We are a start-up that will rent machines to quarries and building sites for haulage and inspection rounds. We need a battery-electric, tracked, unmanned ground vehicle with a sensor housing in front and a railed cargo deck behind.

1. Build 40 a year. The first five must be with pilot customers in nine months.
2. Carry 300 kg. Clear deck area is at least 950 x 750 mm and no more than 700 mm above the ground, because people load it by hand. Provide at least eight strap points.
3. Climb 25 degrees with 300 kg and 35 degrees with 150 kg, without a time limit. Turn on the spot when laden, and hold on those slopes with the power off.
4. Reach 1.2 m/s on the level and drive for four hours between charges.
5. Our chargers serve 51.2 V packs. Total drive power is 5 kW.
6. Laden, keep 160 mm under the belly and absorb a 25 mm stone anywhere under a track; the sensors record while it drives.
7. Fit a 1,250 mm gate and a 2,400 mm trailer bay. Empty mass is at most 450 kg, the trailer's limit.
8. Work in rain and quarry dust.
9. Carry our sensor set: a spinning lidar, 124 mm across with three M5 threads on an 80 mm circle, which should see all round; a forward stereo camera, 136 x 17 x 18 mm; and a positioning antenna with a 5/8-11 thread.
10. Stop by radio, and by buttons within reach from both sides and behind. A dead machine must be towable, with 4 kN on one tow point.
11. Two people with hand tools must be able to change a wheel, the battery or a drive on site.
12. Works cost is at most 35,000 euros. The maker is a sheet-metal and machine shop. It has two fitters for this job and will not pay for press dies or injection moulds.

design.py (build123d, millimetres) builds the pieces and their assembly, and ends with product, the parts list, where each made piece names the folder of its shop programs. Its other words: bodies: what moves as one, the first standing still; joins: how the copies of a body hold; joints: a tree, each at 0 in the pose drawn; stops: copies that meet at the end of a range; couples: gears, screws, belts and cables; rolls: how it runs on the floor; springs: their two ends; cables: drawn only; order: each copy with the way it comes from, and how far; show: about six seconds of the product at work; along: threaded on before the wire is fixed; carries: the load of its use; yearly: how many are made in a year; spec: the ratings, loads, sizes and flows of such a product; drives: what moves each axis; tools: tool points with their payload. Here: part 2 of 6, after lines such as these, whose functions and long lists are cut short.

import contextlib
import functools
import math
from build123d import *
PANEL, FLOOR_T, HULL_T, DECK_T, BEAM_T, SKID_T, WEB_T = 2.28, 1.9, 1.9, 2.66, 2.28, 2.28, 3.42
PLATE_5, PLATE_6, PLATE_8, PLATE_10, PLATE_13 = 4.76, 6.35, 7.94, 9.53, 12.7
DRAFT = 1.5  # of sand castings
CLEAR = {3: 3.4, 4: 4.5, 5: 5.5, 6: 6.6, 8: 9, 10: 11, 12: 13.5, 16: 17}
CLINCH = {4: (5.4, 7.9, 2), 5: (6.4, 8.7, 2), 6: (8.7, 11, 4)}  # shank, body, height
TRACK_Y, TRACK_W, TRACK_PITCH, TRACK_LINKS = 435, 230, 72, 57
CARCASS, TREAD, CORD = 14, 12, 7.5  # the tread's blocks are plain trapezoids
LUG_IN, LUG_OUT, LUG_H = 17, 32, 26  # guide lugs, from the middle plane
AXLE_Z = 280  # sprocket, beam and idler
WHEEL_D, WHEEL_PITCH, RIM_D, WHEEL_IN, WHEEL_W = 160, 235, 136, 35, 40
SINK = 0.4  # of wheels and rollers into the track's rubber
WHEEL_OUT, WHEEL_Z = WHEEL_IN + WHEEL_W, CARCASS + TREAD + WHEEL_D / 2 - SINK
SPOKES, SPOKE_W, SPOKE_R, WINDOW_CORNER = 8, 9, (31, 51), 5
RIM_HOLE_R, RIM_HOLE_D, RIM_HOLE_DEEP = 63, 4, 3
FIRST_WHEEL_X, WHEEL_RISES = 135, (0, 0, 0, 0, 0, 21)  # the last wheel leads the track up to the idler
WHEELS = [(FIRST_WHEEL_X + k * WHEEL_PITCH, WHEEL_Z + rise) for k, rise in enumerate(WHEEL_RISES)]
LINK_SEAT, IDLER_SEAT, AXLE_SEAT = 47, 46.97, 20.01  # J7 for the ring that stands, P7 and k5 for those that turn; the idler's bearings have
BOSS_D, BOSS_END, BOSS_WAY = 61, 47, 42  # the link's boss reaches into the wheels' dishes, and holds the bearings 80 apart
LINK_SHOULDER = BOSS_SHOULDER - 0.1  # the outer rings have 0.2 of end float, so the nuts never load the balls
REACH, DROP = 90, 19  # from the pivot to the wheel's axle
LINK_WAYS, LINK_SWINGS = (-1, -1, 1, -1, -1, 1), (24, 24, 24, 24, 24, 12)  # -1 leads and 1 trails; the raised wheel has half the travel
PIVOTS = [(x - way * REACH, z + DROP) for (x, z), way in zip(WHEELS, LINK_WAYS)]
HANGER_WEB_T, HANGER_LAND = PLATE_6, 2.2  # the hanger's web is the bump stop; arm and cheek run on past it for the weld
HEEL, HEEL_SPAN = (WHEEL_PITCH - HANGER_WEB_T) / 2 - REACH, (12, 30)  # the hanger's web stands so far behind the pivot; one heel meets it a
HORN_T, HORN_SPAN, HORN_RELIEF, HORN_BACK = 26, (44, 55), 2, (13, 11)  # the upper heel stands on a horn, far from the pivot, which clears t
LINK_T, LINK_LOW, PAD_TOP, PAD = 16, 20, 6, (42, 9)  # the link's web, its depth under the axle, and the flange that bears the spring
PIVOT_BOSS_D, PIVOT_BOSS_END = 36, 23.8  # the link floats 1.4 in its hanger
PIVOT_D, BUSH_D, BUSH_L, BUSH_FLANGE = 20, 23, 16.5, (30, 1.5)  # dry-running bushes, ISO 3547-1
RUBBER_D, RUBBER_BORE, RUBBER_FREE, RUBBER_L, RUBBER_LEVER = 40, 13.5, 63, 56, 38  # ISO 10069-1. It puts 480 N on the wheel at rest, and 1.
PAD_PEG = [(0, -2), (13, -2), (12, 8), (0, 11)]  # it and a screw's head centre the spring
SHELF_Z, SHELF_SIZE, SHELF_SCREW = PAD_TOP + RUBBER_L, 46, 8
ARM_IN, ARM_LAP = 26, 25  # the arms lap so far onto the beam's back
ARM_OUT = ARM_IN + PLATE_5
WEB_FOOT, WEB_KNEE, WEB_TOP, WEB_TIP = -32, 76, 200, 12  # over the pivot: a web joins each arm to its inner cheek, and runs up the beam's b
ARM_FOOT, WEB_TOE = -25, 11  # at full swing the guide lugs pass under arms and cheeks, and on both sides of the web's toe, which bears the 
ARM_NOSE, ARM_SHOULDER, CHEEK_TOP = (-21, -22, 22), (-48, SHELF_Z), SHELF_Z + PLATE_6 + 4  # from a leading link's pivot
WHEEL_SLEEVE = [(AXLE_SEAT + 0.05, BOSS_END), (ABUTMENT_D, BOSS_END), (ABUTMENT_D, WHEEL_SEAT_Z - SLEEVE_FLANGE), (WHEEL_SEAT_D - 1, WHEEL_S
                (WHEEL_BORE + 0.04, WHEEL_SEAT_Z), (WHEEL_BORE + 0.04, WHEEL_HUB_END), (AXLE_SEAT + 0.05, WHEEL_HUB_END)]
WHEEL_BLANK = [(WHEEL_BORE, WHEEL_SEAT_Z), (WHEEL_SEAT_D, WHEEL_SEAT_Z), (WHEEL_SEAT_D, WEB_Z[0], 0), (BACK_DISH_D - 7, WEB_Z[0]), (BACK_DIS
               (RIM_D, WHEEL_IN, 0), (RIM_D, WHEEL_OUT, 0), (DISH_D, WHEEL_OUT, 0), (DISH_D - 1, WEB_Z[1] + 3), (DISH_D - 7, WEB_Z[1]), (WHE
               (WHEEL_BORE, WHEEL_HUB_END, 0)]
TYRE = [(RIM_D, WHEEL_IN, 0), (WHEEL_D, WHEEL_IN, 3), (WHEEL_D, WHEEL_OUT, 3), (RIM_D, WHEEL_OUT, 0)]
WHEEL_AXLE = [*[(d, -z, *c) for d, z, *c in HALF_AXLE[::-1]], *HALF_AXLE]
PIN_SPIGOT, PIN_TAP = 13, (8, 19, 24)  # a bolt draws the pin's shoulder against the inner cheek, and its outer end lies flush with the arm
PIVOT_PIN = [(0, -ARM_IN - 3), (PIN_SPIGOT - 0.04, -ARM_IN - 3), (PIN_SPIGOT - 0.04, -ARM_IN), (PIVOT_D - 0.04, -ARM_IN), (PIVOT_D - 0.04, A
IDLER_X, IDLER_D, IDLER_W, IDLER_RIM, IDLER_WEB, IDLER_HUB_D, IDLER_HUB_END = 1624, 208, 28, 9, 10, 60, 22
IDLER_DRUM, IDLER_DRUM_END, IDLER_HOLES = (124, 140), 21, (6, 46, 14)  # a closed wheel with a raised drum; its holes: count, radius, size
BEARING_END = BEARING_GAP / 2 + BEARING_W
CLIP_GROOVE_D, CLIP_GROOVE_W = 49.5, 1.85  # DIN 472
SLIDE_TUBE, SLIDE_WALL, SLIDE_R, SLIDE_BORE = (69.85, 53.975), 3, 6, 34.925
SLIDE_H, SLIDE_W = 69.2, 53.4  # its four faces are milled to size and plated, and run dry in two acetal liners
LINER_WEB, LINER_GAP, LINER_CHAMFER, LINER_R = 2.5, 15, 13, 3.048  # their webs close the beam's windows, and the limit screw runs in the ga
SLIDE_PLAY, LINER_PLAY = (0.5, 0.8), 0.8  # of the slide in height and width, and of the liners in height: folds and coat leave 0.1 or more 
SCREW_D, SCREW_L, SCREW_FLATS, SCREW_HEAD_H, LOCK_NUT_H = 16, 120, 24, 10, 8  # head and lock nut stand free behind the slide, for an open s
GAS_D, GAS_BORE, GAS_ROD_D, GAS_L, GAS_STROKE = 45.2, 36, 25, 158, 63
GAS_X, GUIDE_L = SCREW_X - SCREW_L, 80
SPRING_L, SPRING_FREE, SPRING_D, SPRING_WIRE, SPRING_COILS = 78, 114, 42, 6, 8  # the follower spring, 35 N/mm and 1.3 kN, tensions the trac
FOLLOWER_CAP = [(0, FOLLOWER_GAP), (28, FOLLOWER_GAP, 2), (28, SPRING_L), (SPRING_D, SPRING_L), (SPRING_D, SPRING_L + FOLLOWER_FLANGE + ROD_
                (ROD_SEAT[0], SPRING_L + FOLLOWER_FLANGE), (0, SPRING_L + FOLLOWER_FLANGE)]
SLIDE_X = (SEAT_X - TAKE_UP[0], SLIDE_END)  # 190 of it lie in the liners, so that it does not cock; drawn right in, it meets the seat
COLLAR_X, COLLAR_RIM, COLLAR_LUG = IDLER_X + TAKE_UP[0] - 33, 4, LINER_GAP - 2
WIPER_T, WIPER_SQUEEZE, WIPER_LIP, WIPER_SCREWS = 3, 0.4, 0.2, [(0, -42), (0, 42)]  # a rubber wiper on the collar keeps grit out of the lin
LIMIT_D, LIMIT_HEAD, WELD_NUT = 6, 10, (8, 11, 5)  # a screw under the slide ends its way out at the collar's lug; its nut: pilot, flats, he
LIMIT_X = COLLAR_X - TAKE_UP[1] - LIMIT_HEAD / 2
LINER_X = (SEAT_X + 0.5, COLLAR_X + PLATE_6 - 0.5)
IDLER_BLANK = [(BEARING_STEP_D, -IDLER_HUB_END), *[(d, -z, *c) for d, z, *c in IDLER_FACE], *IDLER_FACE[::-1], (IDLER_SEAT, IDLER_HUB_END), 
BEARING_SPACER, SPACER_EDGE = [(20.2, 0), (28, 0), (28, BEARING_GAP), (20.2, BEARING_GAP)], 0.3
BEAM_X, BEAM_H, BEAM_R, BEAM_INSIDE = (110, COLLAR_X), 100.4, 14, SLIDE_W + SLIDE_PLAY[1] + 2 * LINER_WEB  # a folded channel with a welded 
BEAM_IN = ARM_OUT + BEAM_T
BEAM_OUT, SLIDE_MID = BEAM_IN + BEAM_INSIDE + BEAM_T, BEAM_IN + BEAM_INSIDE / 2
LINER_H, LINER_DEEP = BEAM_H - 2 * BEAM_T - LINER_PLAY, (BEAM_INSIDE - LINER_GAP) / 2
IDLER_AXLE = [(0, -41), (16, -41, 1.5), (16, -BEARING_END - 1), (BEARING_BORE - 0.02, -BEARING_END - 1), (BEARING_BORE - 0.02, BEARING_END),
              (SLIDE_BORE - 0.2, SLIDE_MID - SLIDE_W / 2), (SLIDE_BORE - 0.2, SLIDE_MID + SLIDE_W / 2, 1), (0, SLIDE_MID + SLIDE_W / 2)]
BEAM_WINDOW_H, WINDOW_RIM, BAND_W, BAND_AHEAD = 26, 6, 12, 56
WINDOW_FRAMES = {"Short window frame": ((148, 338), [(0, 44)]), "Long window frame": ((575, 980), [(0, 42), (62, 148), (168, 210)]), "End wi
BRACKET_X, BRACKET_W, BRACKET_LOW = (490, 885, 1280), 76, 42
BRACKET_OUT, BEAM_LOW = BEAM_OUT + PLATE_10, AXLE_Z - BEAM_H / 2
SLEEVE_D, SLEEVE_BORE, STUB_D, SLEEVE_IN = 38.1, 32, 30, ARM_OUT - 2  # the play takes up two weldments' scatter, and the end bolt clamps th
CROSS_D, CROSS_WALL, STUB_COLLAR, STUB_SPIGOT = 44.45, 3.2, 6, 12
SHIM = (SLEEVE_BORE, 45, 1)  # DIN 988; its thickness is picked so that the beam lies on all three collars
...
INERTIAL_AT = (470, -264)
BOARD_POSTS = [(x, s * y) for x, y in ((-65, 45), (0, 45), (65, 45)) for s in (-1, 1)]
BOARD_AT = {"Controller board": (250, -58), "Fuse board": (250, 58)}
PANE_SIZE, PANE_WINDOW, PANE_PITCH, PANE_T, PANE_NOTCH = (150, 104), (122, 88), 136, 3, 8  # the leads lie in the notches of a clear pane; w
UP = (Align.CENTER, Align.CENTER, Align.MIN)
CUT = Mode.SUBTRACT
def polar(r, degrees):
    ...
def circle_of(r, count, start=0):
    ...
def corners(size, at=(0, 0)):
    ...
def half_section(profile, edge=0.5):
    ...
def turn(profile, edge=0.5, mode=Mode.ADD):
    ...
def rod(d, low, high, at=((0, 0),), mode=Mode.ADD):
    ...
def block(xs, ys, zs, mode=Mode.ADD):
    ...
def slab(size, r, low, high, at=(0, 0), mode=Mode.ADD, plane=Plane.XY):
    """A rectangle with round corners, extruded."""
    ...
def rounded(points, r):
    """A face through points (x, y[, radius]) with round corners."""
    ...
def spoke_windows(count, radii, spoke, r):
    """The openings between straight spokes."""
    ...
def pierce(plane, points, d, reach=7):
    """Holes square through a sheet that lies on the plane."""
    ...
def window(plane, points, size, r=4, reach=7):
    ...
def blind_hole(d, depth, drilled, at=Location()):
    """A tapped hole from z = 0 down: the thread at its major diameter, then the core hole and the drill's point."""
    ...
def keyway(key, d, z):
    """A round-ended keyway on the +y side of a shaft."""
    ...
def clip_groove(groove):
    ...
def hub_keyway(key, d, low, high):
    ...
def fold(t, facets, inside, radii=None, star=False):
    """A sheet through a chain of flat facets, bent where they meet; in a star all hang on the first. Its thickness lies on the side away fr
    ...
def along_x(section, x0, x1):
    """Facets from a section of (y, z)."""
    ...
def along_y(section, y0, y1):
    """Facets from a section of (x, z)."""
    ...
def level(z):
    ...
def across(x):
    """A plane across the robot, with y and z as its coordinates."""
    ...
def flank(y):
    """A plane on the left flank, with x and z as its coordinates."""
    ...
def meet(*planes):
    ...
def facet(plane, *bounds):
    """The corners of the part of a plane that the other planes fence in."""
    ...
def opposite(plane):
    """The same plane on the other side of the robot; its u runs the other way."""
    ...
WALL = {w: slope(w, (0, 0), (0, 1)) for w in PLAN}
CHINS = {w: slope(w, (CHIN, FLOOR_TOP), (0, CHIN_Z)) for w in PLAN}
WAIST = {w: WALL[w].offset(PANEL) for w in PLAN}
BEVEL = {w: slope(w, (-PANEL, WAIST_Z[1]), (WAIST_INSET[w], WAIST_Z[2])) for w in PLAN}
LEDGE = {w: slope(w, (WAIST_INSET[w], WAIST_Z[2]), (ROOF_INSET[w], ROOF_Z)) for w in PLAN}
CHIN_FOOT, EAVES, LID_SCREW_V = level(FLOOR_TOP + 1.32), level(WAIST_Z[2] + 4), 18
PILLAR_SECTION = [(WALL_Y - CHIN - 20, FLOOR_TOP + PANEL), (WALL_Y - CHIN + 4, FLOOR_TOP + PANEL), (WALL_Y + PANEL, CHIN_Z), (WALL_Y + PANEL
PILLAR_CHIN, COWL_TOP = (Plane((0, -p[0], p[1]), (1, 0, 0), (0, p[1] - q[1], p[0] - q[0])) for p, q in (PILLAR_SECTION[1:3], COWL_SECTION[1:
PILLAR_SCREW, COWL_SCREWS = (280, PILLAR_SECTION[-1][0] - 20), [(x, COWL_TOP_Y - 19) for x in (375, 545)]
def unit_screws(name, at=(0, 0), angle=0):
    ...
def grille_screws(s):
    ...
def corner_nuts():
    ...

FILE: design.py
def skirt_screws(s):
    """At the tail, one on each face of the deck's skirt. The planes lie on the sheet's inside, and look outward."""
    faces = zip(zip(SKIRT, SKIRT[1:]), (TAIL_X[0] - 22, TAIL_X[0] - 24, DECK_END - 24))
    return [Plane((x, s * (p[0] + q[0]) / 2, (p[1] + q[1]) / 2), (1, 0, 0), (0, s * (q[1] - p[1]), p[0] - q[0])) for (p, q), x in faces]


def board_posts(at):
    return [(at[0] + x, at[1] + y) for x, y in BOARD_POSTS]


def pane_screws():
    return [(s * PANE_PITCH / 2, y) for _, y in BOARD_AT.values() for s in (-1, 1)]


def track_run():
    """Round the inside of the track, clockwise: each wheel with the angles at which the track comes onto it and leaves it."""
    rim = WHEEL_D / 2 - SINK
    wheels = [(0, AXLE_Z, SPROCKET_R), (BRACKET_X[2], AXLE_Z + ROLLER_RISE, ROLLER_D / 2 - SINK), (IDLER_X, AXLE_Z, IDLER_D / 2), (*WHEELS[5], rim), (*WHEELS[4], rim), (*WHEELS[0], rim)]
    leave = [math.degrees(math.atan2(b[1] - a[1], b[0] - a[0]) + math.acos((a[2] - b[2]) / math.dist(a[:2], b[:2]))) for a, b in zip(wheels, wheels[1:] + wheels[:1])]
    return [(Vector(x, z), r, leave[k - 1], leave[k - 1] - (leave[k - 1] - leave[k]) % 360) for k, (x, z, r) in enumerate(wheels)]


def track_loop(out):
    """The track's line, so far outside its inner face."""
    run, edges = track_run(), []
    point = lambda wheel, angle: wheel[0] + Vector(polar(wheel[1] + out, angle))
    for a, b in zip(run, run[1:] + run[:1]):
        edges += [Edge.make_three_point_arc(point(a, a[2]), point(a, (a[2] + a[3]) / 2), point(a, a[3])), Edge.make_line(point(a, a[3]), point(b, b[2]))]
    return Wire(edges)


# ======== Running gear
def make_track():
    cord = track_loop(CORD)
    start = (cord.param_at_point((-SPROCKET_R - CORD, AXLE_Z)) * cord.length) / (cord.length / TRACK_LINKS)

    @functools.cache
    def frame(link):
        u = (start + link) / TRACK_LINKS % 1
        return cord.position_at(u), Vector(0, 0, 1).cross(cord.tangent_at(u)) * (1 if cord.tangent_at(start / TRACK_LINKS).Y > 0 else -1)

    def row(shift, outline, lanes):
        """One lug at each link; outline: (length along the cord, height over the inner face)."""
        at = lambda k, s, h: frame(k + shift + s / TRACK_PITCH)[0] + frame(k + shift + s / TRACK_PITCH)[1] * (h - CORD)
        return [Solid.extrude(Face(Wire.make_polygon([at(k, s, h) + Vector(0, 0, a) for s, h in outline])), (0, 0, b - a)) for k in range(TRACK_LINKS) for a, b in lanes]

    pair = lambda a, b: [(a, b), (-b, -a)]
    tread = lambda foot, top: [(-foot / 2, CARCASS - 4), (-top / 2, CARCASS + TREAD), (top / 2, CARCASS + TREAD), (foot / 2, CARCASS - 4)]
    with BuildPart() as track:
        extrude(Face(track_loop(CARCASS), [track_loop(0)]), TRACK_W / 2, both=True)
        add(row(0, [(-19, -3), (-21, CARCASS + 4), (21, CARCASS + 4), (19, -3)], [(-9, 9)]), mode=CUT)  # sprocket holes between the drive bars
        add([*row(0.5, tread(58, 42), pair(76, TRACK_W / 2 - 1)), *row(0, tread(44, 30), pair(34, 70)), *row(0.5, tread(40, 28), pair(11, 29)),
             *row(0.5, [(-16, 3), (-10, -LUG_H), (10, -LUG_H), (16, 3)], pair(LUG_IN, LUG_OUT)), *row(0.5, [(-7, 3), (-4, -12), (4, -12), (7, 3)], pair(84, TRACK_W / 2 - 2))])
    return track.part


def make_road_wheel():
    with BuildPart() as wheel:
        turn(WHEEL_BLANK)
        extrude(spoke_windows(SPOKES, SPOKE_R, SPOKE_W, WINDOW_CORNER), WHEEL_OUT, mode=CUT)
        with Locations((0, 0, WHEEL_OUT)), PolarLocations(RIM_HOLE_R, SPOKES):
            add(Solid.revolve(half_section([(0, 0), (RIM_HOLE_D, 0), (RIM_HOLE_D, -RIM_HOLE_DEEP), (0, -RIM_HOLE_DEEP - 0.3 * RIM_HOLE_D)], 0), 360, Axis.Z), mode=CUT)
    return wheel.part


def make_wheel_sleeve():
    with BuildPart() as sleeve:
        turn(WHEEL_SLEEVE, SPACER_EDGE)
    return sleeve.part


def make_tyre():
    with BuildPart() as tyre:
        turn(TYRE)
    return tyre.part


def make_wheel_axle():
    with BuildPart() as axle:
        turn(WHEEL_AXLE)
    return axle.part


def swung(point, angle):
    return tuple(Vector(point).rotate(Axis.Z, angle))[:2]


def link_casting():
    """Web, horn, spring pad and bosses, drafted both ways from the parting plane. The pivot is its origin, and it is drawn at rest."""
    lower, upper = [(-HEEL, -v) for v in HEEL_SPAN], [swung((-HEEL, v), -LINK_SWINGS[0]) for v in HORN_SPAN]
    relief = [(*swung((HORN_RELIEF - HEEL, v), -LINK_SWINGS[0]), 0) for v in (HORN_SPAN[0] - 2 * HORN_RELIEF, 0)]
    horn = [(HORN_BACK[0], PAD_TOP - 2, 0), (HORN_BACK[1], upper[1][1] - 5), upper[1], (*upper[0], 0), *relief]
    web = [(*lower[0], 0), lower[1], (REACH, -DROP - LINK_LOW, 0), (REACH, PAD_TOP - 2, 0), *horn]
    pad = [(0, PAD_TOP), (REACH, PAD_TOP), (REACH, PAD_TOP - PAD[1]), (0, PAD_TOP - PAD[1])]
    with BuildPart(mode=Mode.PRIVATE) as casting:
        for outline, thickness in ((rounded(web, 3), LINK_T), (rounded(pad, 0), PAD[0])):
            extrude(outline, thickness / 2, taper=DRAFT)
        for d, height, spot in ((BOSS_D, BOSS_END, (REACH, -DROP)), (PIVOT_BOSS_D, PIVOT_BOSS_END, (0, 0))):
            with Locations(spot):
                Cone(d / 2, d / 2 - height * math.tan(math.radians(DRAFT)), height, align=UP)
        on_the_web = casting.edges().filter_by_position(Axis.Z, LINK_T / 2 - 0.1, LINK_T / 2 + 0.1)
        round_the_bosses = [e for e in on_the_web.filter_by(GeomType.CIRCLE) if e.radius > PIVOT_BOSS_D / 3]
        fillet([*round_the_bosses, *[e for e in on_the_web if abs(e.center().Y - PAD_TOP + PAD[1]) < 1]], 3)
        extrude(rounded(horn, 3), HORN_T / 2, taper=DRAFT)
        on_the_horn = casting.edges().filter_by_position(Axis.Z, HORN_T / 2 - 0.1, HORN_T / 2 + 0.1)
        fillet([e for e in on_the_horn.filter_by(GeomType.CIRCLE) if e.radius > PIVOT_BOSS_D / 3], 3)
        mirror(about=Plane.XY)
        add(Pos(RUBBER_LEVER, PAD_TOP) * Rot(-90, 0, 0) * Solid.revolve(half_section(PAD_PEG, 0), 360, Axis.Z))
    return casting.part


def make_swing_link():
    axle = [(REACH, -DROP)]
    with BuildPart() as link:
        add(link_casting())
        rod(BUSH_D, -BOSS_END, BOSS_END, mode=CUT)
        rod(BOSS_WAY, -BOSS_END, BOSS_END, axle, CUT)
        rod(LINK_SEAT, LINK_SHOULDER, BOSS_END, axle, CUT)
        rod(LINK_SEAT, -BOSS_END, -LINK_SHOULDER, axle, CUT)
        chamfer([e for e in link.edges().filter_by(GeomType.CIRCLE) if (round(2 * e.radius, 2), round(abs(e.arc_center.Z), 2)) in ((LINK_SEAT, BOSS_END), (BUSH_D, PIVOT_BOSS_END))], 0.5)
    return link.part


def make_pivot_pin():
    with BuildPart() as pin:
        turn(PIVOT_PIN)
        blind_hole(*PIN_TAP, Pos(0, 0, PIVOT_PIN[0][1]) * Rot(180, 0, 0))
    return pin.part


# The plates of a hanger have their origin on its first pivot, with x aft and y up. Those of the front and the rear arm carry a second link, which trails.
TWIN_X = 2 * HEEL + HANGER_WEB_T
ARM_HEEL = (TWIN_X / 2 + HANGER_WEB_T / 2 + HANGER_LAND, ARM_FOOT)
ARM_CHIN = (TWIN_X / 2, ARM_FOOT, 20)
ARM_TOP = BEAM_LOW + ARM_LAP - PIVOTS[0][1]
FRONT_ARM_TOP = BEAM_LOW + BEAM_H - 6 - PIVOTS[1][1]


def trailing(point, rise=0):
    return TWIN_X - point[0], point[1] + rise, *point[2:]


def hanger_plate(outline, t, hole, pivots=((0, 0),)):
    extrude(rounded(outline, 6), t / 2, both=True)
    pierce(Plane.XY, pivots, hole)


def last_wheel_stop():
    """The last link's boss swings into this seat in arm and cheek, before its tyre can reach the beam."""
    x, y = swung((REACH, -DROP), LINK_SWINGS[-1])
    return (TWIN_X + x, WHEEL_RISES[-1] + y), BOSS_D - 2 * ARM_IN * math.tan(math.radians(DRAFT))


def rear_plate(above, t, hole):
    """From the nose of the fifth link under the sixth and over its boss, and back by the points above."""
    rise, ((x, y), d) = WHEEL_RISES[-1], last_wheel_stop()
    hanger_plate([ARM_NOSE, ARM_HEEL, trailing(ARM_NOSE, rise), (x - d / 2 + 4, y + d / 2 - 7, 12), (x + d / 2 - 10, y + d / 2 - 7, 2), *above, ARM_SHOULDER], t, hole, [(0, 0), (TWIN_X, rise)])
    pierce(Plane.XY, [(x, y)], d)


def make_first_hanger():
    """It stands close behind the first wheel, in the beam's shadow."""
    with BuildPart() as hanger:
        hanger_plate([ARM_NOSE, ARM_HEEL, (ARM_HEEL[0], ARM_TOP), (-ARM_HEEL[0], ARM_TOP), (-ARM_HEEL[0], CHEEK_TOP + 16), (ARM_SHOULDER[0], CHEEK_TOP), ARM_SHOULDER], PLATE_5, PIVOT_D)
    return hanger.part


def make_front_arm():
    """It reaches round the first bracket's sleeve, and tapers down between the second and the third wheel."""
    x, y, low = BRACKET_X[0] - PIVOTS[1][0], AXLE_Z - PIVOTS[1][1], ARM_TOP - ARM_LAP
    lean = 18
    top = (ARM_SHOULDER[0] + lean, FRONT_ARM_TOP)
    with BuildPart() as arm:
        hanger_plate([ARM_CHIN, ARM_NOSE, (*ARM_SHOULDER, 30), (top[0], low), top, trailing(top), (TWIN_X - ARM_SHOULDER[0] + lean, low + 8), trailing(ARM_NOSE)], PLATE_5, PIVOT_D, [(0, 0), (TWIN_X, 0)])
        pierce(Plane.XY, [(x, y)], SHIM[1] + 5)
    return arm.part


def make_middle_arm():
    """An upright strut from the second bracket, behind the fourth wheel."""
    low = ARM_TOP - ARM_LAP
    with BuildPart() as arm:
        hanger_plate([ARM_NOSE, ARM_HEEL, (ARM_HEEL[0], low - 24), (ARM_HEEL[0] + 10, low), (ARM_HEEL[0] + 10, ARM_TOP), (ARM_SHOULDER[0] - 16, ARM_TOP), (ARM_SHOULDER[0] - 16, low), ARM_SHOULDER],
                     PLATE_5, PIVOT_D)
    return arm.part


def make_rear_arm():
    """It slants from the third bracket down to the fifth wheel."""
    low, tail = ARM_TOP - ARM_LAP, BRACKET_X[2] - PIVOTS[4][0] + 60
    with BuildPart() as arm:
        rear_plate([(tail, low - 20), (tail, ARM_TOP), (ARM_HEEL[0] - 12, ARM_TOP), (ARM_HEEL[0] - 12, low), (0, low - 22), (ARM_SHOULDER[0] - 20, low - 20, 3)], PLATE_5, PIVOT_D)
    return arm.part


def make_hanger_cheek():
    with BuildPart() as cheek:
        hanger_plate([ARM_NOSE, ARM_HEEL, (ARM_HEEL[0], CHEEK_TOP), (ARM_SHOULDER[0], CHEEK_TOP, 3), ARM_SHOULDER], WEB_T, PIN_SPIGOT)
    return cheek.part


def make_front_cheek():
    front = [ARM_NOSE, ARM_SHOULDER, (ARM_SHOULDER[0], CHEEK_TOP, 3)]
    with BuildPart() as cheek:
        hanger_plate([ARM_CHIN, *front, *[trailing(p) for p in front[::-1]]], WEB_T, PIN_SPIGOT, [(0, 0), (TWIN_X, 0)])
    return cheek.part


def make_rear_cheek():
    (x, y), d = last_wheel_stop()
    top = CHEEK_TOP + WHEEL_RISES[-1]
    with BuildPart() as cheek:
        rear_plate([(x + d / 2 - 10, y + d / 2 + 16), (TWIN_X - ARM_SHOULDER[0], top), (TWIN_X, top), (ARM_HEEL[0], CHEEK_TOP), (ARM_SHOULDER[0], CHEEK_TOP, 3)], WEB_T, PIN_SPIGOT)
    return cheek.part

def web_plate(above):
    """x runs outward from the track's middle plane, y up from the pivot."""
    foot = [(-ARM_IN, ARM_FOOT + 2), (-WEB_TOE, WEB_FOOT), (WEB_TOE, WEB_FOOT), (ARM_IN, ARM_FOOT + 2)]
    extrude(rounded([(-ARM_IN, WEB_KNEE), *foot, *above], 1), HANGER_WEB_T / 2, both=True)


def make_hanger_web():
    with BuildPart() as web:
        web_plate([(ARM_IN, ARM_TOP + 2), (ARM_OUT, ARM_TOP + 2), (ARM_OUT, WEB_TOP), (ARM_OUT - WEB_TIP, WEB_TOP)])
    return web.part


def make_front_web():
    """It ends under the cross tube."""
    with BuildPart() as web:
        web_plate([(ARM_IN, ARM_TOP - 2), (ARM_IN - WEB_TIP, ARM_TOP - 2)])
    return web.part


def make_arm_rib():
    """It stands on a shelf between the front arm and its cheek, and runs up the arm."""
    foot, top = SHELF_Z + PLATE_6, FRONT_ARM_TOP - 2
    with BuildPart() as rib:
        extrude(rounded([(-ARM_IN, CHEEK_TOP), (-ARM_IN, foot), (ARM_IN, foot), (ARM_IN, top), (ARM_IN - WEB_TIP, top)], 1), PLATE_5 / 2, both=True)
    return rib.part


def make_stop_plate():
    """The shelf over a rubber spring."""
    with BuildPart() as plate:
        slab((SHELF_SIZE, 2 * ARM_IN), 4, 0, PLATE_6)
        pierce(Plane.XY, [(0, 0)], SHELF_SCREW)
    return plate.part


def beam_windows(plane, windows, start=0):
    for x0, x1 in windows:
        window(plane, [(start + (x0 + x1) / 2, 0)], (x1 - x0, BEAM_WINDOW_H))


def make_side_beam():
    web, half = level(BEAM_OUT), BEAM_H / 2 - BEAM_T
    with BuildPart() as beam:
        fold(BEAM_T, along_x([(-half, BEAM_IN), (-half, BEAM_OUT - BEAM_T), (half, BEAM_OUT - BEAM_T), (half, BEAM_IN)], *BEAM_X), (BEAM_X[0], 0, SLIDE_MID), [BEAM_R] * 2)
        for starts, windows in WINDOW_FRAMES.values():
            for start in starts:
                beam_windows(web, windows, start)
        pierce(web, [(x, 0) for x in BRACKET_X], SLEEVE_D + 0.4)
        pierce(Plane.XZ, [(LIMIT_X, SLIDE_MID)], DRAIN_D, BEAM_H)  # the slide's limit screw goes in here, and then a one-way valve
    return beam.part


def window_frame(name):
    windows = WINDOW_FRAMES[name][1]
    with BuildPart() as frame:
        slab((windows[-1][1] + 2 * WINDOW_RIM, BEAM_WINDOW_H + 2 * WINDOW_RIM), 4 + WINDOW_RIM, -HULL_T / 2, HULL_T / 2, (windows[-1][1] / 2, 0))
        beam_windows(Plane.XY, windows)
    return frame.part


def make_short_window_frame():
    return window_frame("Short window frame")


def make_long_window_frame():
    return window_frame("Long window frame")


def make_end_window_frame():
    return window_frame("End window frame")


def make_beam_band():
    half = BEAM_H / 2 + 0.1
    with BuildPart() as band:
        fold(HULL_T, along_x([(-half, BEAM_IN), (-half, BEAM_OUT), (half, BEAM_OUT), (half, BEAM_IN)], -BAND_W / 2, BAND_W / 2), (0, 0, SLIDE_MID), [BEAM_R + BEAM_T] * 2)
    return band.part


def make_beam_back():
    with BuildPart() as back:
        slab((BEAM_X[1] - BEAM_X[0], BEAM_H), 2, -BEAM_T / 2, BEAM_T / 2, (sum(BEAM_X) / 2, 0))
        pierce(Plane.XY, [(x, 0) for x in BRACKET_X], SLEEVE_D + 0.4)
        pierce(Plane.XY, [(x + k * 72, 0) for x in BRACKET_X[:2] for k in (2, 3)], 44)  # they let mud out
    return back.part


def beam_section(more=0):
    w, h = BEAM_INSIDE / 2 + more, BEAM_H / 2 - BEAM_T + more
    return rounded([(-w, -h, 1 + more), (w, -h), (w, h), (-w, h, 1 + more)], BEAM_R + more)


def make_beam_cap():
    with BuildPart() as cap:
        extrude(beam_section(), BEAM_T / 2, both=True)
    return cap.part


def make_spring_seat():
    with BuildPart() as seat:
        extrude(beam_section(), PLATE_8 / 2, both=True)
    return seat.part


def make_beam_collar():
    """Stiffens the beam's open end. The liners go in through it, past two lugs that take the wiper's screws."""
    with BuildPart() as collar:
        with BuildSketch():
            add(beam_section(BEAM_T + COLLAR_RIM))
            add(beam_section(0.3), mode=CUT)
            with Locations(*WIPER_SCREWS):
                Rectangle(COLLAR_LUG, 2 * WIPER_SCREWS[1][1] - SLIDE_H - 2)
                Circle(5 / 2, mode=CUT)
        extrude(amount=PLATE_6 / 2, both=True)
    return collar.part


def round_the_slide(t, gap):
    with BuildPart() as frame:
        extrude(beam_section(BEAM_T + COLLAR_RIM), t)
        window(Plane.XY, [(0, 0)], (SLIDE_W + 2 * gap, SLIDE_H + 2 * gap), SLIDE_R)
        pierce(Plane.XY, WIPER_SCREWS, CLEAR[5])
    return frame.part


def make_slide_wiper():
    return round_the_slide(WIPER_T, -WIPER_LIP)


def make_wiper_plate():
    return round_the_slide(DECK_T, 1.5)


def make_slide_liner():
    """A channel along x, with its back on z = 0. The chamfers clear the beam's round corners."""
    h, slot = LINER_H / 2, (SLIDE_H + SLIDE_PLAY[0]) / 2
    half = [(h - LINER_CHAMFER, 0), (h, LINER_CHAMFER), (h, LINER_DEEP), (slot, LINER_DEEP), (slot, LINER_WEB, LINER_R)]
    with BuildPart() as liner:
        extrude(Plane.YZ * rounded([*half, *[(-y, *rest) for y, *rest in half[::-1]]], 0), LINER_X[1] - LINER_X[0])
    return liner.part


def make_beam_bracket():
    w, top = BRACKET_W / 2, ROLLER_RISE + 22
    with BuildPart() as bracket:
        extrude(rounded([(-w, -BRACKET_LOW), (w, -BRACKET_LOW), (w, top - 22), (w - 14, top), (14 - w, top), (-w, top - 22)], 12), PLATE_10 / 2, both=True)
        pierce(Plane.XY, [(0, 0)], SLEEVE_D + 0.4)
        pierce(Plane.XY, [(0, ROLLER_RISE)], CLEAR[ROLLER_TAP[0]])
    return bracket.part


def make_bracket_sleeve():
    with BuildPart() as sleeve:
        turn(SLEEVE)
    return sleeve.part


def tube(d, wall, low, high):
    with BuildPart() as length:
        with BuildSketch(level(low)):
            Circle(d / 2)
            Circle(d / 2 - wall, mode=CUT)
        extrude(amount=high - low)
    return length.part


def make_boss_cap():
    with BuildPart() as cap:
        turn(BOSS_CAP)
    return cap.part


def make_carrier_roller():
    with BuildPart() as roller:
        turn(ROLLER)
        rod(ROLLER_HOLES[2], -ROLLER_W, ROLLER_W, circle_of(ROLLER_HOLES[1], ROLLER_HOLES[0]), CUT)
    return roller.part


def make_roller_axle():
    with BuildPart() as axle:
        turn(ROLLER_AXLE)
        clip_groove(ROLLER_GROOVE)
        blind_hole(*ROLLER_TAP, Pos(0, 0, BEAM_OUT))
    return axle.part


def make_roller_spacer():
    with BuildPart() as spacer:
        turn(ROLLER_SPACER, SPACER_EDGE)
    return spacer.part


def make_idler():
    with BuildPart() as idler:
        turn(IDLER_BLANK)
        rod(CLIP_GROOVE_D, BEARING_END, BEARING_END + CLIP_GROOVE_W, mode=CUT)
        pierce(Plane.XY, circle_of(IDLER_HOLES[1], IDLER_HOLES[0]), IDLER_HOLES[2])
    return idler.part


def make_idler_axle():
    with BuildPart() as axle:
        turn(IDLER_AXLE)
        pierce(Plane.YZ, [(0, SLIDE_MID)], SCREW_D, SLIDE_BORE)  # tapped for the tension screw
    return axle.part


def make_bearing_spacer():
    with BuildPart() as spacer:
        turn(BEARING_SPACER, SPACER_EDGE)
    return spacer.part


def make_idler_slide():
    with BuildPart() as slide:
        with BuildSketch(across(SLIDE_X[0])):
            RectangleRounded(*SLIDE_TUBE, SLIDE_R)
            Rectangle(SLIDE_H, SLIDE_W, mode=Mode.INTERSECT)
            RectangleRounded(*[size - 2 * SLIDE_WALL for size in SLIDE_TUBE], SLIDE_R - SLIDE_WALL, mode=CUT)
        extrude(amount=SLIDE_X[1] - SLIDE_X[0])
        pierce(Plane.XY, [(IDLER_X, 0)], SLIDE_BORE, SLIDE_W)
        pierce(flank(SLIDE_H / 2), [(LIMIT_X, 0)], WELD_NUT[0])
    return slide.part


def make_slide_cap():
    with BuildPart() as cap:
        slab((SLIDE_H - 3, SLIDE_W - 3), SLIDE_R - 1.5, 0, PLATE_5)
        pierce(Plane.XY, [(0, 0)], CLEAR[SCREW_D])
    return cap.part


def make_follower_spring():
    return tube(SPRING_D, SPRING_WIRE, 0, SPRING_L)


def make_follower_cap():
    with BuildPart() as cap:
        turn(FOLLOWER_CAP)
    return cap.part


def make_recoil_spring():
    """A nitrogen spring's cylinder, standing on its base."""
    top = GAS_L - GAS_STROKE
    with BuildPart() as cylinder:
        turn([(0, 0), (GAS_D, 0, 1), (GAS_D, top, 1), (GAS_ROD_D + 0.1, top), (GAS_ROD_D + 0.1, top - 6), (GAS_BORE, top - 6), (GAS_BORE, 12), (0, 12)], 0)
    return cylinder.part


def make_recoil_spring_rod():
    head = GAS_L - GAS_STROKE - 6
    with BuildPart() as plunger:
        turn([(0, head - 6), (GAS_BORE - 0.1, head - 6), (GAS_BORE - 0.1, head), (GAS_ROD_D, head), (GAS_ROD_D, GAS_L, 0.5), (0, GAS_L)], 0)
    return plunger.part


def make_spring_guide():
    """Centres the recoil spring in the slide; the limit screw's nut passes between its runners."""
    h, w = (size - 2 * SLIDE_WALL - 0.5 for size in SLIDE_TUBE)
    with BuildPart() as guide:
        with BuildSketch():
            RectangleRounded(h, w, SLIDE_R - SLIDE_WALL + 1)
            Rectangle(h, w - 12, mode=CUT)
            Circle(w / 2 - 0.05)
            Circle(GAS_D / 2 + 0.1, mode=CUT)
        extrude(amount=GUIDE_L)
    return guide.part


# ======== Drive
def make_sprocket():
    with BuildPart() as sprocket:
        with BuildSketch() as plate:
            Circle(SPROCKET_R)
            with PolarLocations(0, TEETH):
                add(rounded([(SPROCKET_R - 6, -18, 0), (TOOTH_R, -7), (TOOTH_R, 7), (SPROCKET_R - 6, 18, 0)], 4))
            fillet([v for v in plate.vertices() if abs(v.center().length - SPROCKET_R) < 0.01 and abs(v.Y) > 0.01], 1)
            add(spoke_windows(HUB_BOLTS, SPROCKET_WINDOW_R, SPROCKET_SPOKE, 10), mode=CUT)
            Circle(HUB_D / 2 + 0.15, mode=CUT)
            with PolarLocations(HUB_BOLT_R, HUB_BOLTS):
                Circle(CLEAR[10] / 2, mode=CUT)
        extrude(amount=PLATE_13 / 2, both=True)
    return sprocket.part


def make_sprocket_disc():
    with BuildPart() as disc:
        with BuildSketch(level(DISC_IN)):
            Circle(DISC_D / 2)
            with PolarLocations(0, DISC_TEETH):
                add(rounded([(DISC_D / 2 - 4, -11, 0), (DISC_TIP_D / 2, -4), (DISC_TIP_D / 2, 4), (DISC_D / 2 - 4, 11, 0)], 2))
            add(spoke_windows(DISC_WINDOWS, DISC_WINDOW_R, 10, 3), mode=CUT)
            Circle(HUB_D / 2 + 0.15, mode=CUT)
            with PolarLocations(HUB_BOLT_R, HUB_BOLTS):
                Circle(CLEAR[10] / 2, mode=CUT)
        extrude(amount=PLATE_6)
    return disc.part


def make_sprocket_hub():
    with BuildPart() as hub:
        turn(SPROCKET_HUB)
        rod(10, HUB_BACK, 0, circle_of(HUB_BOLT_R, HUB_BOLTS), CUT)
        hub_keyway(HUB_KEY, SHAFT_D, HUB_BACK, HUB_END)
    return hub.part


def make_sprocket_drum():
    with BuildPart() as drum:
        turn(SPROCKET_DRUM)
        rod(CLEAR[10], 0, DISC_IN, circle_of(HUB_BOLT_R, HUB_BOLTS), CUT)
        rod(DRUM_HOLE, 0, DISC_IN, circle_of(HUB_BOLT_R, HUB_BOLTS, 180 / HUB_BOLTS), CUT)
    return drum.part


def make_clamp_ring():
    with BuildPart() as ring:
        turn(CLAMP_RING)
        rod(CLEAR[10], RING_Z, RING_Z + 5, circle_of(HUB_BOLT_R, HUB_BOLTS), CUT)
    return ring.part


def make_drive_shaft():
    with BuildPart() as shaft:
        turn(DRIVE_SHAFT)
        blind_hole(*END_TAP, Pos(0, 0, HUB_END - 1))
        keyway(HUB_KEY, SHAFT_D, HUB_KEY_Z)
        keyway(TAIL_KEY, SHAFT_TAIL_D, TAIL_KEY_Z)
    return shaft.part


def make_bearing_housing():
    with BuildPart() as housing:
        turn(BEARING_HOUSING)
        rod(CLEAR[10], WALL_Z, WALL_Z + FLANGE_T, circle_of(FLANGE_BOLT_R, 6, 30), CUT)
        blind_hole(*PURGE_TAP, PURGE_PORT)
        turn([(2 * O_GROOVE[0], WALL_Z), (2 * O_GROOVE[1], WALL_Z), (2 * O_GROOVE[1], WALL_Z + O_GROOVE[2]), (2 * O_GROOVE[0], WALL_Z + O_GROOVE[2])], 0, CUT)
    return housing.part


def make_gearbox():
    """Right-angle planetary unit: its face is z = 0, its motor points along x."""
    barrel = Plane((0, 0, -MOTOR_OFF), (0, 1, 0), (1, 0, 0))
    with BuildPart() as case:
        turn([(0, -GEAR_L), (GEAR_D - 20, -GEAR_L, 3), (GEAR_D - 20, -24), (GEAR_D, -24, 2), (GEAR_D, 0, 1), (0, 0)])
        with Locations(barrel):
            rod(108, 30, MOTOR_X)
        slab((MOTOR_FLANGE, MOTOR_FLANGE), 12, MOTOR_X - 16, MOTOR_X, plane=barrel)
        turn([(0, 0), (SPIGOT_D, 0), (SPIGOT_D, -6), (62, -6), (62, -17), (50.1, -17), (50.1, -88), (122, -88), (122, -112), (0, -112)], 0, CUT)
        with Locations(barrel):
            rod(40.1, 0, MOTOR_X, mode=CUT)
            rod(94, 85, 150, mode=CUT)
            rod(110, MOTOR_X - 4, MOTOR_X, mode=CUT)
            rod(8, MOTOR_X - 16, MOTOR_X, corners((MOTOR_BOLTS, MOTOR_BOLTS)), CUT)
        rod(10, -20, 0, circle_of(FLANGE_BOLT_R, 6), CUT)
    return case.part


def make_gearbox_output():
    with BuildPart() as output:
        turn([(SHAFT_TAIL_D, -17.5, 1), (50, -17.5), (50, -88.3), (64, -88.3), (120, -96), (120, -111.7), (SHAFT_TAIL_D, -111.7)], 0)
        hub_keyway(TAIL_KEY, SHAFT_TAIL_D, -80, 0)
    return output.part


def make_gearbox_input():
    """On the motor's axis, with z = 0 at the motor's flange."""
    with BuildPart() as gears:
        turn([(0, 26 - MOTOR_X), (26, 26 - MOTOR_X), (40, 50 - MOTOR_X), (40, 85.3 - MOTOR_X), (92, 85.3 - MOTOR_X), (92, 149.7 - MOTOR_X), (40, 149.7 - MOTOR_X), (40, -6), (22, -6, 1), (22, -56), (0, -56)], 0)
        hub_keyway(MOTOR_KEY, 22, -52, 0)
    return gears.part


def make_motor():
    with BuildPart() as motor:
        slab((MOTOR_FLANGE, MOTOR_FLANGE), 12, 0, 12)
        turn([(0, -3.5), (109.95, -3.5), (109.95, 0), *[(d, z) for k in range(20, 140, 12) for d, z in ((MOTOR_D - 12, k), (MOTOR_D, k), (MOTOR_D, k + 6), (MOTOR_D - 12, k + 6))],
              (MOTOR_D - 12, 148), (BRAKE_D, 148), (BRAKE_D, MOTOR_L), (0, MOTOR_L)], 0)
        block((-25, 25), (40, 78), (60, 130))  # terminal box
        with Locations(Plane((0, 78, 0), (1, 0, 0), (0, 1, 0))):
            rod(22, 0, 10, [(0, -78), (0, -112)])
        turn([(0, -4), (25.1, -4), (25.1, 24), (66, 24), (66, 146), (25.1, 146), (25.1, MOTOR_L), (0, MOTOR_L)], 0, CUT)
        rod(CLEAR[8], 0, 12, corners((MOTOR_BOLTS, MOTOR_BOLTS)), CUT)
        rod(6, MOTOR_L - 14, MOTOR_L, circle_of(BRAKE_BOLT_R, 3, 30), CUT)
    return motor.part


def make_motor_rotor():
    with BuildPart() as rotor:
        turn([(0, -50), (21.97, -50, 1), (21.97, -6), (25, -6), (25, 24.3), (64, 24.3), (64, 145.7), (25, 145.7), (25, MOTOR_L), (19.97, MOTOR_L), (19.97, MOTOR_L + BRAKE_L + 26, 1), (0, MOTOR_L + BRAKE_L + 26)], 0)
        keyway(MOTOR_KEY, 22, MOTOR_KEY_Z)
        keyway(BRAKE_KEY, 20, MOTOR_L + 10)
    return rotor.part


def make_brake():
    """A sealing ring closes it against the motor. Its release lever is drawn at rest and as one piece with it."""
    screws = circle_of(BRAKE_BOLT_R, 3, 30)
    with BuildPart() as brake:
        turn([(35, 9.2), (102, 9.2), (102, 0), (BRAKE_D - 1, 0), (BRAKE_D - 1, 16), (BRAKE_D, 16), (BRAKE_D, BRAKE_L, 1.3), (35, BRAKE_L)], 0)
        block((-7, 7), (55, 72), (34, 48))  # plug
        block((-8, 8), (60, RELEASE_R + 8), (20, 25))  # release lever
        block((-8, 8), (60, RELEASE_R + 8), (RELEASE_Z, RELEASE_Z + 4))  # seat of the cable's sheath
        rod(4, RELEASE_Z, 25, [(0, RELEASE_R)])
        block((-8, 8), (RELEASE_SWITCH[0] - 16, RELEASE_SWITCH[0] + 20), (RELEASE_Z, 18))  # release switch, its plunger and its gland
        rod(4, 18, 20, [(0, RELEASE_SWITCH[0] + 12)])
        rod(10, RELEASE_SWITCH[1], RELEASE_Z, [(0, RELEASE_SWITCH[0])])
        rod(6.4, 0, BRAKE_L, screws, CUT)
        rod(4, BRAKE_L - 10, BRAKE_L, circle_of(ENCODER_EARS, 2), CUT)
    return brake.part


def make_brake_disc():
    with BuildPart() as disc:
        turn([(20, 0.1), (100, 0.1), (100, 9.1), (34, 9.1), (34, 20), (20, 20)], 0)
        hub_keyway(BRAKE_KEY, 20, 0, 20)
    return disc.part


def make_encoder():
    with BuildPart() as encoder:
        turn([(28.1, 0), (62, 0), (62, 34, 2), (0, 34), (0, 30), (28.1, 30), (28.1, 18), (50, 18), (50, 12), (28.1, 12)], 0)
        with BuildSketch():
            SlotCenterToCenter(2 * ENCODER_EARS, 12)
            Circle(20, mode=CUT)
        extrude(amount=2)
        block((-7, 7), (28, 42), (12, 26))  # plug
        rod(CLEAR[4], 0, 2, circle_of(ENCODER_EARS, 2), CUT)
    return encoder.part


def make_encoder_disc():
    with BuildPart() as disc:
        turn([(19.97, 1), (28, 1), (28, 12.2), (48, 12.2), (48, 17.8), (28, 17.8), (28, 28), (19.97, 28)], 0)
    return disc.part


# ======== Hull
def hull_outline():
    return [(HULL_X[0], HULL_TOP), (HULL_X[0], KNEE_Z), (BOW_X, BELLY_Z), (STERN[0], BELLY_Z), (HULL_X[1], STERN[1]), (HULL_X[1], HULL_TOP)]


def make_hull_side():
    radii = (1, KNEE_R + HULL_T, BOW_R + HULL_T, KNEE_R + HULL_T, KNEE_R + HULL_T, 1)
    with BuildPart() as side:
        extrude(rounded([(*p, r) for p, r in zip(hull_outline(), radii)], 0), HULL_T / 2, both=True)
        pierce(Plane.XY, [(x, AXLE_Z) for x in BRACKET_X], CROSS_D + 0.4)
        pierce(Plane.XY, [(0, AXLE_Z)], SPIGOT_D + 0.3)
        pierce(Plane.XY, [(x, AXLE_Z + z) for x, z in circle_of(FLANGE_BOLT_R, 6)], CLEAR[10])
    return side.part


def make_drive_doubler():
    """Stands on belly and bow with its whole length, and reaches up to the stringer; its origin is on the sprocket's axis."""
    half, low, top = FLANGE_D / 2 + 2, BELLY_Z + HULL_T - AXLE_Z, STRINGER_LOW - AXLE_Z
    bow = BOW_X + (BOW_R + HULL_T) * math.tan(math.atan2(KNEE_Z - BELLY_Z, BOW_X - HULL_X[0]) / 2)  # where the belly begins to rise
    with BuildPart() as doubler:
        with BuildSketch():
            add(rounded([(-half, low, 0), (bow, low, 0), (bow, top, 0), (-half, top)], 2))
            with Locations((bow, low + BOW_R)):
                Circle(BOW_R, mode=Mode.INTERSECT)
            add(rounded([(bow, low, 0), (half, low), (half, top), (bow, top, 0)], 2))
            Circle(SPIGOT_D / 2 + 0.15, mode=CUT)
            with PolarLocations(FLANGE_BOLT_R, 6):
                Circle(CLEAR[10] / 2, mode=CUT)
        extrude(amount=PLATE_10 / 2, both=True)
    return doubler.part


def make_hull_stringer():
    """Its y runs inward from the hull's side. Its ears bear the power tray."""
    screws = [(x, HULL_IN - y) for x, y in POWER_SCREWS if y > 0]
    with BuildPart() as stringer:
        with BuildSketch():
            add(rounded([(STRINGER[0][0], 0), *STRINGER, (STRINGER[-1][0], 0)], 2))
            with Locations(*[(x, STRINGER_EAR[1] / 2) for x, _ in screws]):
                RectangleRounded(*STRINGER_EAR, 8)
        extrude(amount=PLATE_6 / 2, both=True)
        pierce(Plane.XY, screws, 6)
    return stringer.part


def make_bow_frame():
    """Lies behind the nose, in line with the shackles' pull."""
    half = [(0, HULL_IN), (BOW_FRAME[0], HULL_IN), (BOW_FRAME[1], SHACKLE_Y + 20)]
    with BuildPart() as frame:
        extrude(rounded([*half, *[(x, -y) for x, y in half[::-1]]], 2), -PLATE_5)
    return frame.part


def make_nose_plate():
    front = across(HULL_X[0])
    with BuildPart() as nose:
        fold(HULL_T, along_y([*hull_outline()[:3], (NOSE_END, BELLY_Z)], -HULL_IN, HULL_IN), (HULL_X[0] - 1, 0, HULL_TOP), [KNEE_R, BOW_R])
        pierce(front, [(s * y, z) for y, z in MOUNT_BOLTS for s in (-1, 1)], CLEAR[10])
        pierce(front, LOUVRE_SCREWS[:2], CLINCH[5][0])
        pierce(front, [(y, SONAR_Z) for y in SONAR_Y], SONAR_HOLE)
        window(front, [(y, 483) for y in range(-160, 161, 16)], (11, 56), 4)  # the drives' cooling air leaves here, behind the grille
    return nose.part


def make_belly_skid():
    with BuildPart() as skid:
        block((NOSE_END, SKID_END), (-HULL_IN, HULL_IN), (-SKID_T, 0))
        pierce(Plane.XY, [(DRAIN_X[0], 0)], DRAIN_D)
    return skid.part

def make_belly_plate():
    stern = across(HULL_X[1])
    with BuildPart() as belly:
        fold(HULL_T, along_y([(SKID_END, BELLY_Z), *hull_outline()[3:]], -HULL_IN, HULL_IN), (SKID_END, 0, 0), [KNEE_R] * 2)
        pierce(stern, [(y, SONAR_Z) for y in SONAR_Y], SONAR_HOLE)
        pierce(level(BELLY_Z), [(DRAIN_X[1], 0)], DRAIN_D)
        for y, z, d in STERN_HOLES.values():
            pierce(stern, [(y, z)], d)
    return belly.part


def make_bulkhead():
    low = BELLY_Z + HULL_T
    with BuildPart() as wall:
        slab((2 * HULL_IN, HULL_TOP - low), 2, 0, HULL_T, (0, (HULL_TOP + low) / 2))
        window(Plane.XY, [(0, 368)], (510, 270), 30)
        pierce(Plane.XY, [(s * WATER_WAY[0], low) for s in (-1, 1)], WATER_WAY[1])
        pierce(Plane.XY, [(s * LOOM_Y, LOOM_Z) for s in (-1, 1)], LOOM_HOLE)
    return wall.part


def make_cross_web():
    """Its upper corners are cut away to clear the welds round the tube."""
    low, (count, pitch, d) = BELLY_Z + HULL_T, CROSS_WEB_HOLES
    half = [(HULL_IN, low), (HULL_IN, CROSS_WEB_TOP - CROSS_WEB_SNIPE), (HULL_IN - CROSS_WEB_SNIPE, CROSS_WEB_TOP)]
    with BuildPart() as web:
        extrude(rounded([*half, *[(-y, z) for y, z in half[::-1]]], 1), HULL_T / 2, both=True)
        pierce(Plane.XY, [(pitch * (k - (count - 1) / 2), (low + CROSS_WEB_TOP) / 2) for k in range(count)], d)
        pierce(Plane.XY, [(s * WATER_WAY[0], low) for s in (-1, 1)], WATER_WAY[1])
    return web.part


def make_tube_doubler():
    with BuildPart() as doubler:
        rod(TUBE_DOUBLER_D, 0, BEAM_T)
        pierce(Plane.XY, [(0, 0)], CROSS_D + 0.4)
    return doubler.part


def make_cross_tube():
    return tube(CROSS_D, CROSS_WALL, -CROSS_Y, CROSS_Y)


def make_stub_axle():
    with BuildPart() as stub:
        turn(STUB_AXLE)
        blind_hole(*END_TAP, Pos(0, 0, STUB_AXLE[-1][1]))
    return stub.part


def make_hull_ledge():
    """Its y runs outward from the hull's side."""
    screws, ties = ([(x, LEDGE_W / 2) for x, y in spots if y > 0] for spots in (FLOOR_SCREWS, TIE_DOWNS))
    with BuildPart() as ledge:
        with BuildSketch():
            with Locations((sum(LEDGE_X) / 2, LEDGE_W / 4)):
                RectangleRounded(LEDGE_X[1] - LEDGE_X[0], LEDGE_W / 2, 2)
            with Locations(*screws, *ties):
                RectangleRounded(LEDGE_PAD, LEDGE_W, 6)
        extrude(amount=PLATE_6 / 2, both=True)
        pierce(Plane.XY, screws, 6)
        pierce(Plane.XY, ties, CLEAR[TIE_TAP[0]])
    return ledge.part


def make_deck_gusset():
    with BuildPart() as gusset:
        extrude(rounded([(0, -66), (172, -12, 4), (172, 0, 4), (LEDGE_W + 1, 0), (LEDGE_W + 1, -PLATE_6), (0, -PLATE_6)], 0), BEAM_T / 2, both=True)
    return gusset.part


def make_tow_lug():
    reach = HULL_X[0] - SHACKLE_X
    with BuildPart() as lug:
        extrude(rounded([(reach, -8, 0), (reach, 34, 0), (-22, 22), (-22, -22), (14, -22, 4)], 18), PLATE_13 / 2, both=True)
        pierce(Plane.XY, [(0, 0)], 17)
    return lug.part


def make_lashing_eye():
    with BuildPart() as eye:
        extrude(rounded([(-45, 0, 0), (45, 0, 0), (30, 34), (-30, 34)], 14), PLATE_10 / 2, both=True)
        window(Plane.XY, [(0, 17)], (44, 14), 6)
    return eye.part


def make_battery_rail():
    length = BATTERY[0] / 2
    with BuildPart() as rail:
        fold(HULL_T, along_x([(-24, 0), (-24, BATTERY_RAIL_H), (24, BATTERY_RAIL_H), (24, 0)], -length, length), (0, -30, 0))
        pierce(level(BATTERY_RAIL_H), [(s * BATTERY_EARS[0] / 2, 0) for s in (-1, 1)], CLINCH[6][0])
    return rail.part


def make_power_tray():
    with BuildPart() as tray:
        slab((POWER_X[1] - POWER_X[0], 2 * POWER_Y), 8, 0, PLATE_6, (sum(POWER_X) / 2, 0))
        window(Plane.XY, [(298, 0)], (190, 180), 20)
        window(Plane.XY, [(x, y) for name, x, y, _ in ON_POWER_TRAY if name == "Motor controller"], (84, 140), 12)
        window(Plane.XY, [(x, y) for name, x, y, _ in ON_POWER_TRAY if name == "Converter"], (80, 90), 12)
        pierce(Plane.XY, BAY_FANS, FAN_BORE)
        pierce(Plane.XY, [p for at in BAY_FANS for p in corners((FAN_PITCH, FAN_PITCH), at)], 4)
        pierce(Plane.XY, POWER_SCREWS, CLEAR[6])
        for name, x, y, angle in ON_POWER_TRAY:
            pierce(Plane.XY, unit_screws(name, (x, y), angle), UNITS[name][3])
    return tray.part


# ======== Bumper
def bent_tube(path, d, wall=0):
    with BuildSketch(Plane(path @ 0, z_dir=path % 0)) as section:
        Circle(d / 2)
        if wall:
            Circle(d / 2 - wall, mode=CUT)
    sweep(section.sketch, path)


def make_bumper_hoop():
    """Its legs are notched to sit on the bar, whose axis is y."""
    with BuildPart() as hoop:
        with BuildLine(Plane.YZ, mode=Mode.PRIVATE) as path:
            FilletPolyline((-HOOP_Y, HOOP_NOTCH), (-HOOP_Y, HOOP_TOP - BAR_Z), (HOOP_Y, HOOP_TOP - BAR_Z), (HOOP_Y, HOOP_NOTCH), radius=HOOP_R)
        bent_tube(path.wire(), BUMPER_D, BUMPER_WALL)
        pierce(Plane.XZ, [(0, 0)], BUMPER_D, BAR_Y)
    return hoop.part


def make_bumper_bar():
    return tube(BUMPER_D, BUMPER_WALL, -BAR_Y, BAR_Y)


def make_bar_cap():
    with BuildPart() as cap:
        rod(BUMPER_D, 0, BEAM_T)
    return cap.part


def make_bumper_stay():
    reach = HULL_X[0] - PLATE_10 - BUMPER_X
    with BuildPart() as stay:
        with BuildSketch():
            Rectangle(reach, 30, align=(Align.MIN, Align.CENTER))
            Circle(BUMPER_D / 2, mode=CUT)
        extrude(amount=PLATE_10 / 2, both=True)
    return stay.part


def make_bumper_gusset():
    reach = HULL_X[0] - PLATE_10 - BUMPER_X
    with BuildPart() as gusset:
        extrude(rounded([(BUMPER_D / 2, -6), (reach, -24), (reach, 24), (BUMPER_D / 2, 6)], 0), PLATE_6 / 2, both=True)
    return gusset.part


def make_bumper_mount():
    with BuildPart() as mount:
        slab((MOUNT_Y[1] - MOUNT_Y[0], MOUNT_Z[1] - MOUNT_Z[0]), 8, -PLATE_10 / 2, PLATE_10 / 2, (sum(MOUNT_Y) / 2, sum(MOUNT_Z) / 2))
        pierce(Plane.XY, MOUNT_BOLTS, 10)
    return mount.part


def make_guard_rod():
    with BuildPart() as guard:
        with BuildLine(Plane.XZ, mode=Mode.PRIVATE) as path:
            FilletPolyline((0, GUARD_FOOT), (0, STUD_Z), (GUARD_R + GUARD_LEG, STUD_Z), radius=GUARD_R)
        bent_tube(path.wire(), GUARD_D)
    return guard.part


def make_shackle():
    """A 1/2 inch bow shackle hanging along -y from its pin, which lies on z."""
    with BuildPart() as shackle:
        with BuildLine(Plane.YZ, mode=Mode.PRIVATE) as bow:
            Spline((-10, -16), (-28, -17), (-52, -23), (-72, 0), (-52, 23), (-28, 17), (-10, 16), tangents=((-1, 0), (1, 0)))
        bent_tube(bow.wire(), 13)
        for s in (-1, 1):
            turn([(0, s * 8.5), (36, s * 8.5, 3), (36, s * 23.5, 3), (0, s * 23.5)])
        rod(16.2, -30, 30, mode=CUT)
    return shackle.part


def make_shackle_pin():
    with BuildPart() as pin:
        turn([(0, -26), (16, -26, 1), (16, 23.5), (22, 23.5), (22, 30, 2), (0, 30)], 0)
    return pin.part


# ======== Housing
HOUSING_MIDDLE = (50, 0, 680)


def make_floor():
    side = WALL_Y - CHIN + 3 * PANEL
    corner = [meet(level(FLOOR_TOP), flank(y), CHINS["corner"].offset(PANEL + 1)) for y in (HULL_Y, side)]
    half = [(HULL_X[0], HULL_Y), (corner[0].X, HULL_Y), (corner[1].X, side), (PILLAR_X[1], side), (PILLAR_X[1], SKIRT[0][0] - 2), (TAIL_X[0] - 5, SKIRT[0][0] - 2)]
    with BuildPart() as floor:
        extrude(rounded([*half, *[(x, -y) for x, y in half[::-1]]], 0), FLOOR_T)
        window(Plane.XY, [(-205, 0)], (110, 440), 20)
        window(Plane.XY, [(230, 0)], (630, 2 * POWER_Y + 16), 16)  # the power tray comes out through it, and then a gear motor
        window(Plane.XY, [(1660, 0)], (90, 2 * HULL_IN - 20), 20)
        for a, b in zip(RIB_X, RIB_X[1:]):
            window(Plane.XY, [((a + b) / 2 + 7, 0)], (b - a - 40, 2 * HULL_IN - 20), 20)
        pierce(Plane.XY, FLOOR_SCREWS, CLEAR[6])
        pierce(Plane.XY, TIE_DOWNS, CLEAR[TIE_TAP[0]])
        pierce(Plane.XY, ISOLATORS, CLINCH[6][0])
        pierce(Plane.XY, [(x, s * y) for x, y in FENDER_SCREWS for s in (-1, 1)], CLINCH[5][0])
        pierce(Plane.XY, [(FLOOR_DRAIN[0], s * FLOOR_DRAIN[1]) for s in (-1, 1)], HOSE_STUB_D + 0.3)
        pierce(Plane.XY, unit_screws("Inertial unit", INERTIAL_AT), CLINCH[4][0])
    return floor.part


def front_holes():
    pierce(WALL["front"], [(s * LAMP_Y, STUD_Z) for s in (-1, 1)], CLEAR[8])
    pierce(WALL["front"], [(s * LAMP_BAR_SCREW, STUD_Z) for s in (-1, 1)], CLEAR[5])
    pierce(WALL["front"], [(s * GUARD_Y, STUD_Z) for s in (-1, 1)], GUARD_D + 1.5)


def make_front_wall():
    outline = facet(WALL["front"], level(FLOOR_TOP), CHINS["corner"], WALL["corner"], level(WALL_TOP), opposite(WALL["corner"]), opposite(CHINS["corner"]))
    with BuildPart() as wall:
        fold(PANEL, [outline], HOUSING_MIDDLE)
        front_holes()
        pierce(WALL["front"], LOUVRE_SCREWS[2:], CLINCH[5][0])
    return wall.part


def make_nose_shield():
    with BuildPart() as shield:
        extrude(rounded([(-248, 716), (-248, 676), (-196, 582), (196, 582), (248, 676), (248, 716)], 8), DECK_T)
    return shield.part


def make_corner_strip():
    with BuildPart() as strip:
        slab(STRIP_SIZE, 2, 0, PANEL)
        pierce(Plane.XY, STRIP_SCREWS, CLEAR[4])
    return strip.part


@functools.cache
def make_left_corner_wall():
    wall, front = WALL["corner"], WALL["front"]
    with BuildPart() as panel:
        fold(PANEL, [facet(wall, CHINS["corner"], WALL["side"], level(WALL_TOP), front), facet(CHINS["corner"], wall, CHINS["side"], CHIN_FOOT, front)], HOUSING_MIDDLE)
        window(wall, [(0, BEZEL_Z)], (POCKET[0] + 7, POCKET[1] + 7), 13)
        pierce(wall, corners(BEZEL_SCREWS, (0, BEZEL_Z)), CLEAR[5])
        pierce(wall, corner_nuts(), CLINCH[4][0])
        pierce(wall, [(u, STUD_Z) for u in WAIST_STUDS["corner"]], CLEAR[5])
    return panel.part


@functools.cache
def make_left_side_wall():
    wall, end = WALL["side"], across(PILLAR_X[0] - 0.2)
    with BuildPart() as panel:
        fold(PANEL, [facet(wall, CHINS["side"], end, level(WALL_TOP), WALL["corner"]), facet(CHINS["side"], wall, end, CHIN_FOOT, CHINS["corner"])], HOUSING_MIDDLE)
        window(wall, [(GRILLE_X, GRILLE_Z)], FILTER, 6)
        pierce(wall, [(GRILLE_X + u, GRILLE_Z + v) for u, v in grille_screws(-1)], CLINCH[6][0])
        pierce(wall, corners(BOX_STUDS, (GRILLE_X, GRILLE_Z)), 5)
        pierce(wall, [(u, STUD_Z) for u in WAIST_STUDS["side"]], CLEAR[5])
    return panel.part


@functools.cache
def make_left_pillar():
    wall, (x0, x1), tongue = WAIST["side"], PILLAR_X, PILLAR_X[0] - TONGUE
    *upright, eaves, ridge = [(-y, z) for y, z in PILLAR_SECTION]
    lap = tuple(LEDGE["side"].from_local_coords((0, LAP + 1, 0)))[1:]
    shoulder = [(x0, *eaves), (x1, *eaves), (x1, *ridge), (tongue, *ridge), (tongue, *lap), (x0, *lap)]
    with BuildPart() as pillar:
        fold(PANEL, [*along_x([*upright, eaves], x0, x1), shoulder, *along_x([ridge, (ridge[0] + 34, ROOF_Z)], tongue, x1)], HOUSING_MIDDLE)
        pierce(wall, [(PILLAR_MID, SWITCH_Z)], 22.3)
        pierce(wall, [(PILLAR_MID, SOCKET_Z)], 22.3)
        window(wall, PILLAR_SLOTS, (8, 36), 3)
        pierce(PILLAR_CHIN, [CHIN_SCREW], CLINCH[5][0], 4)
        pierce(wall, PILLAR_STUDS, CLINCH[5][0])
        pierce(BEVEL["side"], [(PILLAR_MID + 9 * i + 4.5 * (j % 2), PILLAR_VENT_V + 8 * (j - 1)) for j in range(3) for i in range(-2, 3 - j % 2)], 6)
        pierce(level(ROOF_Z), [(PILLAR_SCREW[0], -PILLAR_SCREW[1])], CLINCH[5][0])
    return pillar.part
